**Kick-off: 500 ml graduated glass bottle with screw cap**

Teaching and research laboratories mix, sterilise, store and pour media, buffers and reagents in one vessel. They want a reusable one that fits the fittings they already own. We plan 500,000 a year, at a factory cost of no more than 2.50 dollars each, closed and packed.

**Use**
- At least 550 ml to the brim. Marks at 100, 200, 300 and 400 ml, as a guide good to 5%.
- Up to 95 mm across and 200 mm high when closed, to suit racks and shelves. Up to 450 g empty.
- It must not tip on a 10 degree slope, empty or full.
- Gloved hands open and close it with no more than 3 N m, and the cap is off within three turns.
- Closed, it holds water upside down. It is no pressure or vacuum vessel.
- The last drop of a pour must not run down the outside.
- Everything the sample touches comes apart without tools for washing.

**Environment**
- Steam at 121 C for 30 minutes, vented but covered. Storage at -30 C. Sudden changes of 100 K, as laboratory bottle standards ask.
- Water, 70% ethanol and bleach.

**Fit**
- Thread GL 45 to DIN 168-1, right hand, single start, pitch 4 mm. Neck: major 44.3 to 45.0 mm, minor 41.6 to 42.3. Cap: major 45.15 to 45.55, minor 42.45 to 42.85.
- Neck bore 30 mm, and nothing wider than 45 mm within 24 mm of the rim.
- Cap 23.6 mm deep inside, with its sealing face 3 mm below the ceiling.

We have our own toolroom, plastics moulding, lampworking, glass forming, heat treatment and decorating. Regular suppliers cover rubber goods, pressed and turned metal, films, liners, adhesives and cartons.

## Design

The liquid loads almost nothing here. A 0.18 m head is about 0.02 bar, and in a 79 mm bore with a 3.5 mm wall that gives 0.002 MPa × 39.5 / 3.5 = 0.02 MPa. The cases that matter are heat shock, knocks, the torque of a gloved hand and the mismatch between glass and whatever closes it.

**A body between rack and shelf**

I start with the diameter. A slim 70 mm bottle with a 3.5 mm wall has 31 cm² inside, so 500 ml stands 160 mm high. The base adds 4.5 mm, and neck and cap about 40 mm, which already exceeds the 200 mm shelf. A 95 mm body fits the rack but spreads 100 ml over only 16.4 mm of height, and it is wide for a gloved hand. I choose 86 mm outside and 79 mm inside, which gives 20.4 mm per 100 ml.

A sudden 100 K step, fully restrained, stresses soda-lime glass to about 70,000 × 9e-6 × 100 / 0.78 = 81 MPa. Borosilicate 3.3 sees 64,000 × 3.3e-6 × 100 / 0.8 = 26 MPa, so I take the dearer glass. The wall is 3.5 mm. Thickening it inward to 5 mm would add some 63 g on the 77 mm straight part alone and break the 450 g limit.

Working tube on a lathe would need no iron moulds, but at two minutes a bottle it takes 16,700 hours a year. I blow the body in a two-part iron mould with a bottom plate, after a neck ring and plunger have formed the finish. This process wants gradual walls and round corners. The shoulder's inner and outer arcs therefore share a centre, the heel is rounded, and a collar 49 mm across gives the take-out tongs a hold. Annealing follows.

The base is pushed up 2 mm in the middle so that it cannot rock. The bottle stands on three rows of 72 dots, 0.3 mm high, which take the scratches and let water out.

The scale is white enamel, printed and fired. Cutting lines would put notches in a wall that must bear heat shock. Each line lies on a round ridge 0.2 mm high instead. I work the heights out from the inside shape: 26.6, 47.0, 67.4 and 87.8 mm, all on the straight wall. A faint ridge on the shoulder sits about 3 mm above the 500 ml level.

**Sealing on unground glass**

GL 45 fixes the thread. Its lead angle is atan(4 / (π × 43.5)) = 1.7 degrees, against a friction angle of about 14, so the cap stays where it is left. About 10 mm of thread engages, or 2.5 turns.

A flat face alone would depend on how hard the user tightens and how even the rim is. A soft liner cures that but adds a part, a crevice and cost. Grinding the neck adds a whole operation. I mould a thin lip into the cap that plugs the bore. Its crest is 30.45 mm across, for a squeeze of 0.45 mm on the diameter. With the glass at ±0.2 and the plastic at ±0.1, that runs from 0.15 to 0.75 mm.

A cone in the mouth, opening to 31.2 mm, leads the lip in. Seated, the crest lies about 1.2 mm down the straight bore and keeps its squeeze for the first 110 degrees of opening. One turn back lifts the cap 4 mm. The crest then stands above the rim, and steam passes it and leaves through the thread gap.

The stop is a narrow ring under the roof that lands on the rim. At 2.5 N m, if the lip takes 0.9, the other 1.6 N m works against the thread's lead and, at a friction of 0.25, the thread and the seat: 1,600 / (4 / 2π + 0.25 × (21.75 + 17)) = 155 N. On a crest 34 mm across and 0.4 mm wide that is 3.6 MPa, enough to serve as a second seal.

PBT would stand more heat, but steam at 121 C doesn't need it. Polypropylene is cheaper and takes ethanol and bleach. Plain grades are brittle at -30 C, so cap and ring are a medical impact copolymer, in a grade about as stiff, which keeps my estimates of drag and pull. The screw cap is injection moulded on an unscrewing core. The lip swells 0.24 mm a side towards its crest, so an inner core draws first and leaves it room to bend inward. The wall is about 2.5 mm between the ribs and thicker at the band. The roof is 1.4 mm as GL 45's depth and my 25 mm height leave it, and 2.4 mm between seat and skirt, where it carries the thread's pull. Forty-five ribs, drafted 0.6 degrees along the pull, give gloves a grip.

**Breaking the last drop**

A pouring edge formed in the glass comes out round, and liquid follows it down the neck. Grinding it sharp costs money and chips. I add a separate polypropylene pouring ring, with a flare that ends in a thin edge. It is 40.8 mm across, so it passes inside any GL 45 cap's thread.

Glue would stop it coming off for washing, so it snaps on. Its bead of 37.7 mm passes a glass bead of 38.4 mm, which is 0.35 mm a side or 1.9% of stretch. It then draws itself down an 18 degree flank until its ledge meets the rim. There it stays stretched by about 0.18 mm a side, which closes the path behind it. A gap of 0.7 mm under the skirt admits a thumbnail. The ring is moulded too. An outer sleeve draws back, and the warm ring strips off its core over a 1.8% undercut.

There are no bought parts. Assembly runs straight down: stand the inspected bottle up, press the ring on until it snaps all round, then run the cap on with a torque-limited chuck.

**Checking against the memo**

- **Capacity:** met, about 600 ml to the brim against 550.
- **Scale:** to be tested. The lines are right for the drawn shape, but a floor 1 mm too thick displaces 4.9 ml, nearly the whole 5% at the 100 ml line.
- **Size and mass:** met, at 86.2 mm over the scale ridges, 180.4 mm closed and 395 g, against 95 mm, 200 mm and 450 g.
- **Slope:** met. The outer dots stand at 34 mm radius. Even with the centre of gravity at half height, it tips only at atan(34 / 90) = 21 degrees, not 10.
- **Turns:** met. The thread lets go after 2.5 turns, and the cap is clear a quarter turn later, at 2.75 of the three allowed.
- **Torque:** to be tested first. I estimate 0.9 N m of drag on the lip and 2.5 N m to close, but the tightest pair's 0.75 mm of squeeze raises the drag to about 1.5 N m, and closing with the same force on the seat to 3.1 N m. Stopped at 3 N m, that pair still presses on its seat with 155 × (3 - 1.5) / 1.6 = 145 N. Opening it takes about 1.5 + 0.145 × (0.25 × 38.75 - 4 / (2π)) = 2.8 N m; if samples stick and need over 3, the tightest pair's squeeze must come down through closer sizes of bore and lip, as the loosest has none to spare.
- **Upside down:** to be tested on samples. The lip overlaps the bore on every pair at room temperature. Its 1.5% strain is slightly more than polypropylene springs back from, so it will take a small set on its own bottle.
- **Storage at -30 C:** to be tested, plastic and seal. The nominal pair keeps about 0.27 mm of squeeze. The loosest loses its 0.15 mm at about -22 C, and below that only the seat seals. Water is ice by then: at 0 C the loosest lip still has 0.15 - (0.45 - 0.27) × 20 / 50 = 0.08 mm. Plain polypropylene would be brittle at -30 C. The rubber in the impact copolymer hardens only at about -50 C, which leaves 50 - 30 = 20 K, but cap and ring must still be tried at -30 C. Ice also takes 9% more room than water and can burst a bottle filled into the shoulder, so the highest fill for freezing must be found and given to users.
- **Steam:** to be tested. The materials and the vent suit 121 C, but the loosest ring is free of the glass bead above about 110 C. It lies on the rim under the loosened cap and grips again as it cools. That stays open: a tighter bead would be harder to remove, so either the tolerances of bead and ring must narrow, or the buyer must agree to a ring that is loose in steam.
- **Heat shock:** to be tested.
- **Last drop:** to be tested. The loosest rings stay stretched by only 0.03 mm a side, so a warm liquid may creep behind them. If it does, glass bead and ring must be held to closer sizes.
- **Chemicals:** met by the glass and the polypropylene; the enamel is to be tested.
- **Washing apart:** to be tested. It needs no tools, but the ring's pull, about 55 N square off and less from one side, is an estimate.
- **Fit:** missed in part of the cap's depth; the rest is to be tested with gauges. I draw both threads plain at 45 mm; the tools must be cut to 44.7 mm for the neck and 45.3 mm for the cap, which leaves the gap that vents the steam. With the collar 0.5 mm higher, the neck would be 44.9 mm across at 24 mm below the rim, and glass at +0.2 mm would reach 45.1 mm. Where the collar sits, the neck is 43.3 mm across there, and 43.5 mm on the widest glass. The bore and seat follow GL 45, as does the cap's depth inside the seat. Between seat and skirt the thicker roof leaves 22.6 mm, not 23.6, so the roof must be thinned there or the cap made 1 mm taller.
- **Cost:** not costed. Glass, forming, printing, moulding, assembly and carton must be priced against the 2.50 dollars before tools are ordered. Unground glass, one cheap plastic, no liner and three pieces all serve it.

design.py (build123d, millimetres) builds the pieces and their assembly, and ends with product, the parts list, where each made piece names the folder of its shop programs. Its other words: bodies: what moves as one, the first standing still; joints: a tree, each at 0 in the pose drawn; after: joints that move first; holds_by: the pair that keeps a setting, or hand, or load; flexible: thin and springy; stops: copies that meet at the end of a range; order: each copy with the way it comes from, and how far; show: about six seconds of the product at work; comes_out: pulls right out; bends: pressed aside as the other moves; yearly: how many are made in a year; spec: the ratings, loads, sizes and flows of such a product; lead: screwed in along its way; tolerances: datums, sizes and fits that matter, by piece.

FILE: design.py
"""Graduated laboratory bottle, 500 ml, with GL 45 screw cap and pouring ring."""

from math import pi, radians, tan

from build123d import *


# Thread GL 45 to DIN 168-1, round, single start, right hand. Neck (44.7) and cap (45.3) are both drawn plain at 45,
# without the gap between them through which a loosened cap vents
THREAD_D = 45
PITCH = 4
ROOT_D = 42
TURNS = 2.5  # from seated to free

# Body of the bottle
BODY_D = 86
WALL = 3.5
BASE = 4.5
PUSH_UP = 2
PUSH_UP_D = 54
HEEL_D = 80.5  # the wall draws in to this at the floor
HEEL_H = 12
HEEL_R = 4.5
STIPPLE_ROWS = 3  # the bottle stands on these dots, which take the bench's scratches and let water out
STIPPLE_DOTS = 72
STIPPLE_D = 60
STIPPLE_PITCH = 2
STIPPLE_R = 0.8
STIPPLE_TIP_R = 0.25
STIPPLE_H = 0.3
SHOULDER_Z = 107  # where the shoulder's cone meets the body's cylinder
SHOULDER_ANGLE = 32
SHOULDER_R = 45
RIDGE_ANGLE = 23  # place of the ridge along the shoulder's arc, just over the 500 ml level
RIDGE_R = 2.5
RIDGE_H = 0.3
NECK_D = 44
NECK_R = 12
NECK_WALL = 4.5
COLLAR_Z = 149.5  # low enough that the widest glass, too, stays under 45 across at 24 below the rim
COLLAR_D = 52  # where its flanks meet; rounded, it is 49 across
COLLAR_BELOW = 3.6
COLLAR_ABOVE = 2.8
COLLAR_R = 2

# Scale lines: white enamel, printed and fired. Nothing is cut into the wall, which must bear a shock of 100 K
MARKS_ML = (100, 200, 300, 400)
MARK_ARC = 27
MARK_R = 0.7
MARK_H = 0.2  # each line lies on a low round ridge, higher than enamel alone would stand

# GL 45 finish of the bottle: bore 30, and 24 clear from the rim to the collar
RIM_Z = 176
BORE_D = 30
MOUTH_D = 31.2  # a cone leads the cap's lip in
MOUTH_H = 1.8
MOUTH_R = 0.8
THREAD_TOP = RIM_Z - 4.8
THREAD_BOTTOM = THREAD_TOP - 11
FLANK = 0.8  # run-out at each end of the thread
BEAD_D = 38.4  # holds the pouring ring
BEAD_H = 2.4
BEAD_LAND = 0.3  # the straight part
BEAD_TOP_D = 37.8  # a long cone above the land stretches the ring gently
BEAD_FLANK = 18  # degrees; on this cone under the land the ring draws itself down onto the rim
BEAD_R = 0.7
GROOVE = 0.4  # depth under the bead
GROOVE_R = 0.3
GLASS_BAND = 0.2  # plus or minus, on the diameters of bore and bead, which plunger and neck ring form
PP_BAND = 0.1  # the same on the cap's lip and the ring's bead

# Pouring ring; heights count from the glass rim
RING_H = 4
RING_TOP = 0.7
RING_WALL = 0.55
RING_BORE = 38.4
RING_WAIST = 2.1  # from here down the skirt closes in on its bead
LEDGE_D = 35.8  # the ledge stops the ring on the flat rim
LEDGE = 0.25  # its inner edge
EDGE_D = 40.8  # fitted, it passes 0.6 a side inside the GL 45 cap's crests of 42.3 or more
EDGE = 0.5  # land of the pouring edge
SNAP = 0.35  # overlap a side of the ring's unbroken bead with the glass bead; seated, it keeps half and seals
SNAP_LEAD = 0.3  # length of its lead-in
SNAP_CHAMFER = 0.1  # depth of its lead-in
SNAP_LAND = 0.1
FOOT = 0.45  # width of the skirt's lower end

# Screw cap, GL 45
CAP_D = 54
CAP_H = 25
BAND_H = 6
BAND_R = 0.4
GRIP_D = 50.2  # between the ribs
TOP_R = 1
RIBS = 45
RIB_R = 0.9
RIB_H = 0.8
RIB_BLEND = 0.5
DIMPLE_D = 4  # sinks the gate mark in the top
DIMPLE_H = 0.3
GATE_D = 2
DRAFT_ANGLE = 0.6
CEILING = 23.6  # depth of a GL 45 cap
HAUNCH = 1  # thickens the roof between seat and skirt, where it bears the thread's pull
SKIRT_BORE = 48  # leads the cap onto the thread
SEAT_H = 3  # GL 45 seat, below the ceiling; it lands on the rim as the stop and the second seal
SEAT_D = 34
SEAT_W = 1
SEAT_CREST = 0.4  # narrow, so that it beds into the rim's unevenness
LIP_H = 7  # plug seal; its crest lies 1.2 down the straight bore, and is out of it one turn back
LIP_T = 0.8
LIP_SQUEEZE = 0.45  # on the diameter, and 0.15 on the loosest pair
LIP_LEAD = 0.5  # length of the cone at its tip
LIP_LAND = 0.2
LIP_BEAD = 2.3  # below the seat, the lip starts to swell to its crest
LIP_RELIEF = 0.24  # behind the crest, so that the crest bears on the glass; it strips off the core
ROOT_R = 0.5

CONE = tan(radians(SHOULDER_ANGLE))
HALF_CONE = tan(radians(SHOULDER_ANGLE / 2))
NECK_Z = SHOULDER_Z + (BODY_D - NECK_D) / 2 / CONE
CAP_Z = RIM_Z + SEAT_H - CEILING
CAP_THREAD_Z = THREAD_TOP - TURNS * PITCH - CAP_Z - 0.1  # a little over the full turns engage
CAP_THREAD_END = CAP_THREAD_Z + (TURNS + 0.5) * PITCH
LIP_D = BORE_D + LIP_SQUEEZE
SNAP_D = BEAD_D - 2 * SNAP
RING_REACH = RING_H - RING_TOP
ON_BASE = (Align.CENTER, Align.CENTER, Align.MIN)


def half_section(*corners):
    """A face from its corners: (radius, height), or (radius, height, rounding)."""
    with BuildSketch() as section:
        with BuildLine():
            FilletPolyline([c[:2] for c in corners], radius=[c[2] if c[2:] else 0 for c in corners], close=True)
        make_face()
    return section.sketch


def bottle_outside():
    """Half section of the bottom plate, the blow mould and the neck ring."""
    groove, ledge, under_bead = BEAD_D / 2 - GROOVE, THREAD_TOP + FLANK, RIM_Z - BEAD_H
    base = [(0, PUSH_UP), (PUSH_UP_D / 2 - 8, PUSH_UP, 30), (PUSH_UP_D / 2, STIPPLE_H, 10), (HEEL_D / 2, STIPPLE_H, HEEL_R)]
    body = [(BODY_D / 2, HEEL_H, 40), (BODY_D / 2, SHOULDER_Z, SHOULDER_R), (NECK_D / 2, NECK_Z, NECK_R)]
    collar = [(NECK_D / 2, COLLAR_Z - COLLAR_BELOW, COLLAR_R), (COLLAR_D / 2, COLLAR_Z, COLLAR_R),
              (ROOT_D / 2, COLLAR_Z + COLLAR_ABOVE, COLLAR_R)]
    thread = [(ROOT_D / 2, THREAD_BOTTOM - FLANK, ROOT_R), (THREAD_D / 2, THREAD_BOTTOM), (THREAD_D / 2, THREAD_TOP),
              (ROOT_D / 2, ledge, ROOT_R)]
    bead = [(groove, ledge, GROOVE_R), (groove, under_bead - GROOVE / tan(radians(BEAD_FLANK)), GROOVE_R), (BEAD_D / 2, under_bead, BEAD_R),
            (BEAD_D / 2, under_bead + BEAD_LAND, 1), (BEAD_TOP_D / 2, RIM_Z, BEAD_R), (0, RIM_Z)]
    with BuildSketch() as outside:
        add(half_section(*base, *body, *collar, *thread, *bead))
        with Locations((BODY_D / 2 - SHOULDER_R, SHOULDER_Z - SHOULDER_R * HALF_CONE)):
            with PolarLocations(SHOULDER_R + RIDGE_H - RIDGE_R, 1, RIDGE_ANGLE):
                Circle(RIDGE_R)
    return outside.sketch


def bottle_room():
    """Half section of the room inside, to above the mouth."""
    inside, knee, throat = BODY_D / 2 - WALL, SHOULDER_Z - WALL * HALF_CONE, NECK_D / 2 - NECK_WALL
    floor = [(0, PUSH_UP + BASE), (PUSH_UP_D / 2 - 8, PUSH_UP + BASE, 30), (PUSH_UP_D / 2, BASE, 20), (inside, BASE, 10)]
    shoulder = [(inside, knee, SHOULDER_R - WALL), (throat, knee + (inside - throat) / CONE, NECK_R + WALL)]
    mouth = [(BORE_D / 2, THREAD_BOTTOM, 40), (BORE_D / 2, RIM_Z - MOUTH_H, 1.5), (MOUTH_D / 2, RIM_Z, MOUTH_R),
             (throat, RIM_Z), (throat, RIM_Z + 2), (0, RIM_Z + 2)]
    return half_section(*floor, *shoulder, *mouth)


def mark_heights():
    """The level of each marked volume, from the shape of the room."""
    level = SHOULDER_Z / 2
    held = (revolve(Plane.XZ * bottle_room(), Axis.Z) & Box(BODY_D, BODY_D, level, align=ON_BASE)).volume
    return [round(level + (1000 * ml - held) / (pi * (BODY_D / 2 - WALL) ** 2), 1) for ml in MARKS_ML]


def make_bottle():
    marks = [(BODY_D / 2 + MARK_H - MARK_R, z) for z in mark_heights()]
    with BuildPart() as bottle:
        with BuildSketch(Plane.XZ):
            add(bottle_outside())
            add(bottle_room(), mode=Mode.SUBTRACT)
        revolve(axis=Axis.Z)
        with BuildSketch(Plane.XZ.rotated((0, 0, -90 - MARK_ARC / 2))):
            with Locations(marks):
                Circle(MARK_R)
        revolve(axis=Axis.Z, revolution_arc=MARK_ARC)
        with PolarLocations(0, STIPPLE_DOTS):
            with Locations([(STIPPLE_D / 2 + k * STIPPLE_PITCH, 0) for k in range(STIPPLE_ROWS)]):
                Cone(STIPPLE_TIP_R, STIPPLE_R, STIPPLE_H, align=ON_BASE)
    return bottle.part


def ring_bore():
    """Corners of the ring's inside, from the foot of its skirt over the snap bead up to the ledge."""
    crest = SNAP_LEAD - RING_REACH
    return [(SNAP_D / 2 + SNAP_CHAMFER, -RING_REACH), (SNAP_D / 2, crest), (SNAP_D / 2, crest + SNAP_LAND),
            (RING_BORE / 2, -RING_WAIST, 1), (RING_BORE / 2 - 0.1, 0, BEAD_R), (LEDGE_D / 2, 0)]


def ring_section():
    """Half section of ledge, flare, pouring edge and skirt."""
    outside = RING_BORE / 2 + RING_WALL
    funnel = [(LEDGE_D / 2 + 0.05, LEDGE), (EDGE_D / 2 - EDGE, RING_TOP), (EDGE_D / 2, RING_TOP), (EDGE_D / 2, RING_TOP - EDGE)]
    skirt = [(outside + 0.05, -EDGE, 1), (outside, -RING_WAIST, 1), (SNAP_D / 2 + SNAP_CHAMFER + FOOT, -RING_REACH)]
    return half_section(*ring_bore(), *funnel, *skirt)


def make_pouring_ring():
    with BuildPart() as ring:
        with BuildSketch(Plane.XZ):
            add(ring_section())
        revolve(axis=Axis.Z)
    return ring.part


def cap_outside():
    """Band, ribbed grip and top, as the cavity forms them."""
    crest, dimple = GRIP_D / 2 + RIB_H, CAP_H - DIMPLE_H
    band = CAP_D / 2 - BAND_H * tan(radians(DRAFT_ANGLE))
    with BuildPart() as outside:
        with BuildSketch(Plane.XY.offset(BAND_H)) as grip:
            Circle(GRIP_D / 2)
            with PolarLocations(crest - RIB_R, RIBS):
                Circle(RIB_R)
            fillet([v for v in grip.vertices() if abs(v.center().length - GRIP_D / 2) < 0.01], RIB_BLEND)
        extrude(amount=CAP_H - BAND_H, taper=DRAFT_ANGLE)
        Cylinder(CAP_D / 2 + 1, BAND_H, align=ON_BASE)
        fillet(outside.faces().filter_by(Plane.XY).sort_by(Axis.Z)[1].inner_wires()[0].edges(), BAND_R)
        with BuildSketch(Plane.XZ):  # the band's draft, the rounded edges and the gate's dimple
            add(half_section(
                (0, 0), (CAP_D / 2, 0), (band, BAND_H, BAND_R), (crest + RIB_BLEND, BAND_H), (crest + RIB_BLEND, BAND_H + 1),
                (crest + 0.1, CAP_H, TOP_R), (DIMPLE_D / 2, CAP_H, TOP_R), (DIMPLE_D / 2 - 0.6, dimple, TOP_R), (0, dimple)))
        revolve(axis=Axis.Z, mode=Mode.INTERSECT)
    return outside.part


def lip_inside():
    """Corners of the lip's inner face and of the ceiling within it, from the lip's tip to the axis."""
    tip, crest, shank = CEILING - LIP_H, LIP_D / 2 - LIP_T, LIP_D / 2 - LIP_RELIEF - LIP_T
    boss = CEILING - 2 * DIMPLE_H  # keeps the roof's thickness under the gate
    return [(crest, tip), (crest - 0.02, tip + LIP_LEAD + LIP_LAND, 1), (shank, CEILING - SEAT_H - LIP_BEAD, 1),
            (shank - 0.15, CEILING, ROOT_R), (DIMPLE_D, CEILING, 2), (DIMPLE_D / 2, boss, 2), (0, boss)]


def cap_room():
    """Skirt bore, thread, seat and sealing lip, as the cores form them."""
    seat_out, seat_in, seat_z = (SEAT_D + SEAT_W) / 2, (SEAT_D - SEAT_W) / 2, CEILING - SEAT_H
    crest, shank, tip = LIP_D / 2, LIP_D / 2 - LIP_RELIEF, CEILING - LIP_H
    skirt = [(0, 0), (SKIRT_BORE / 2, 0), (SKIRT_BORE / 2 - 0.1, CAP_THREAD_Z - 2, 1), (THREAD_D / 2, CAP_THREAD_Z),
             (THREAD_D / 2, CAP_THREAD_END), (THREAD_D / 2 - 0.1, CEILING - HAUNCH, 1)]
    seat = [(seat_out + 0.1, CEILING - HAUNCH, ROOT_R), (seat_out, seat_z + SEAT_CREST), ((SEAT_D + SEAT_CREST) / 2, seat_z),
            ((SEAT_D - SEAT_CREST) / 2, seat_z), (seat_in, seat_z + SEAT_CREST), (seat_in - 0.1, CEILING, ROOT_R)]
    lip = [(shank + 0.05, CEILING, ROOT_R), (shank, seat_z - LIP_BEAD, 1), (crest, tip + LIP_LEAD + LIP_LAND), (crest, tip + LIP_LEAD),
           (crest - 0.15, tip)]
    with BuildPart() as room:
        with BuildSketch(Plane.XZ):
            add(half_section(*skirt, *seat, *lip, *lip_inside()))
        revolve(axis=Axis.Z)
    return room.part


def make_screw_cap():
    with BuildPart() as cap:
        add(cap_outside())
        add(cap_room(), mode=Mode.SUBTRACT)
    return cap.part


if __name__ == "__main__":
    assembly = Compound(children=[
        Location((0, 0, 0)) * make_bottle(),  # Bottle-1
        Location((0, 0, RIM_Z)) * make_pouring_ring(),  # Pouring ring-1
        Location((0, 0, CAP_Z)) * make_screw_cap(),  # Screw cap-1
    ])

NECK_THREAD = {"male": True, "d": THREAD_D, "pitch": PITCH, "from": [0, 0, THREAD_TOP], "to": [0, 0, THREAD_BOTTOM]}
CAP_THREAD = {"male": False, "d": THREAD_D, "pitch": PITCH, "from": [0, 0, CAP_THREAD_Z], "to": [0, 0, CAP_THREAD_END]}
FREE_ANGLE = (TURNS + 0.25) * 360  # the cap is just clear of its thread
CAP_LIFT = 15  # from there a hand lifts it straight off
CELSIUS = [-40, 140]  # the upper end only for a steam cycle, with the cap loose
BLUE = "#1b2f8a plastic"
CAP_ON_GLASS, RING_ON_GLASS = ["Screw cap-1", "Bottle-1"], ["Pouring ring-1", "Bottle-1"]
BODY_GRIP = [BODY_D / 2, 0, SHOULDER_Z / 2]
CAP_GRIP = {"grip": "Screw cap-1", "at": [GRIP_D / 2 + RIB_H, 0, CAP_Z + (BAND_H + CAP_H) / 2], "hold": "Bottle-1", "source": "worked"}
BY_CAP = {"joint": "cap", **CAP_GRIP, "by": [CAP_ON_GLASS]}
BY_RING = {"joint": "ring", "grip": "Pouring ring-1", "at": [RING_BORE / 2 + RING_WALL, 0, RIM_Z],
           "hold": "Bottle-1", "by": [RING_ON_GLASS], "source": "worked"}
OPENING = [[0, 1400], [15, 900], [160, 900], [180, 700], [220, 10]]  # N mm: off the seat, lip in the bore, in the cone, free
CLOSING = [[220, 10], [180, 750], [160, 1000], [110, 900], [15, 900], [0, 2500]]
GLASS_SIZE, PP_SIZE = [-GLASS_BAND, GLASS_BAND], [-PP_BAND, PP_BAND]

product = {
    "name": "Graduated laboratory bottle 500 ml, GL 45",
    "yearly": 500000,
    "pieces": {
        "Bottle": {"folder": "bottle", "material": "borosilicate glass 3.3", "finish": "clear", "threads": [NECK_THREAD]},
        "Pouring ring": {"folder": "pouring_ring", "material": "PP medical impact copolymer", "finish": BLUE, "flexible": True},
        "Screw cap": {"folder": "screw_cap", "material": "PP medical impact copolymer", "finish": BLUE, "threads": [CAP_THREAD]}},
    "bodies": {"bottle": ["Bottle-1"], "ring": ["Pouring ring-1"], "cap": ["Screw cap-1"]},
    "joints": [
        {"name": "cap", "type": "screw", "on": "bottle", "moves": "cap", "at": [0, 0, RIM_Z], "axis": [0, 0, 1], "pitch": PITCH,
         "range": [0, FREE_ANGLE], "comes_out": True, "holds_by": CAP_ON_GLASS},
        {"name": "ring", "type": "slide", "on": "bottle", "moves": "ring", "at": [0, 0, RIM_Z], "axis": [0, 0, 1],
         "range": [0, RING_REACH], "after": {"cap": FREE_ANGLE}, "comes_out": True, "holds_by": RING_ON_GLASS}],
    "stops": [{"joint": "cap", "at": 0, "between": CAP_ON_GLASS}, {"joint": "ring", "at": 0, "between": RING_ON_GLASS}],
    "bends": [RING_ON_GLASS],
    "order": [{"put": ["Bottle-1"]},
              {"put": ["Pouring ring-1"], "from": [0, 0, 1], "travel": 10},
              {"put": ["Screw cap-1"], "path": [[0, 0, FREE_ANGLE / 360 * PITCH], [0, 0, CAP_LIFT]], "lead": PITCH, "at": [0, 0, RIM_Z]}],
    "show": [{"move": {"cap": FREE_ANGLE}, "seconds": 3}, {"move": {"cap": 0}, "seconds": 3}],
    "tolerances": {
        "Bottle": {"features": [{"at": [BORE_D / 2, 0, RIM_Z + SEAT_H - LIP_H], "size": GLASS_SIZE},
                                {"at": [BEAD_D / 2, 0, RIM_Z - BEAD_H + BEAD_LAND / 2], "size": GLASS_SIZE}]},
        "Pouring ring": {"features": [{"at": [SNAP_D / 2, 0, SNAP_LEAD + SNAP_LAND / 2 - RING_REACH], "size": PP_SIZE}]},
        "Screw cap": {"features": [{"at": [LIP_D / 2, 0, CEILING - LIP_H + LIP_LEAD + LIP_LAND / 2], "size": PP_SIZE}]}},
    "spec": {
        "size": [BODY_D, BODY_D, CAP_Z + CAP_H], "grams": 395,
        "mates": [["Bottle-1", "GL45 neck"], ["Screw cap-1", "GL45 cap"]],
        "wetted": ["Bottle-1", "Pouring ring-1", "Screw cap-1"],
        "meets": ["water", "ethanol", "bleach", "autoclave"], "range_c": CELSIUS, "celsius": CELSIUS,
        "loads": [{"joint": "cap", "newton_metres": 2.5}],
        "flows": [{"of": "water", "bar": 0.02, "in": [0, 0, COLLAR_Z], "out": [(THREAD_D + SKIRT_BORE) / 4, 0, CAP_Z + 2],
                   "open": {"cap": FREE_ANGLE}, "shut": {"cap": 0}}],
        "acts": [
            {"act": "lift", "mate": "bench", "grip": "Bottle-1", "at": BODY_GRIP, "by": ["weight"],
             "curve": [[0, 0], [1, 3.9], [100, 3.9]], "source": "worked"},
            {"act": "screw cap open", "from": 0, "to": FREE_ANGLE, **BY_CAP, "curve": [*OPENING, [FREE_ANGLE, 5]]},
            {"act": "lift cap off", "mate": "GL45 neck", **CAP_GRIP, "by": ["weight"],
             "curve": [[0, 0.15], [CAP_LIFT, 0.15]]},
            {"act": "pour", "mate": "beaker", "grip": "Bottle-1", "at": BODY_GRIP, "by": ["weight", "liquid"],
             "curve": [[0, 0], [30, 55], [70, 110], [90, 90], [120, 70]], "source": "worked"},  # degrees of tilt and N mm, from 500 ml
            {"act": "screw cap close", "from": FREE_ANGLE, "to": 0, **BY_CAP, "curve": [[FREE_ANGLE, 5], *CLOSING]},
            {"act": "loosen cap for the autoclave", "from": 0, "to": 360, **BY_CAP, "curve": [*OPENING, [360, 5]]},
            {"act": "prise ring off", "from": 0, "to": RING_REACH, **BY_RING,
             "curve": [[0, 15], [0.2, 41], [0.5, 55], [0.8, 29], [1.1, 12], [2.4, 5], [2.6, 0], [RING_REACH, 0]]},  # square; less one side first
            {"act": "press ring on", "from": RING_REACH, "to": 0, **BY_RING,
             "curve": [[RING_REACH, 0], [2.8, 0], [2.5, 22], [1, 50], [0.7, 34], [0.4, -6], [0.1, -5], [0, 30]]}]},
}
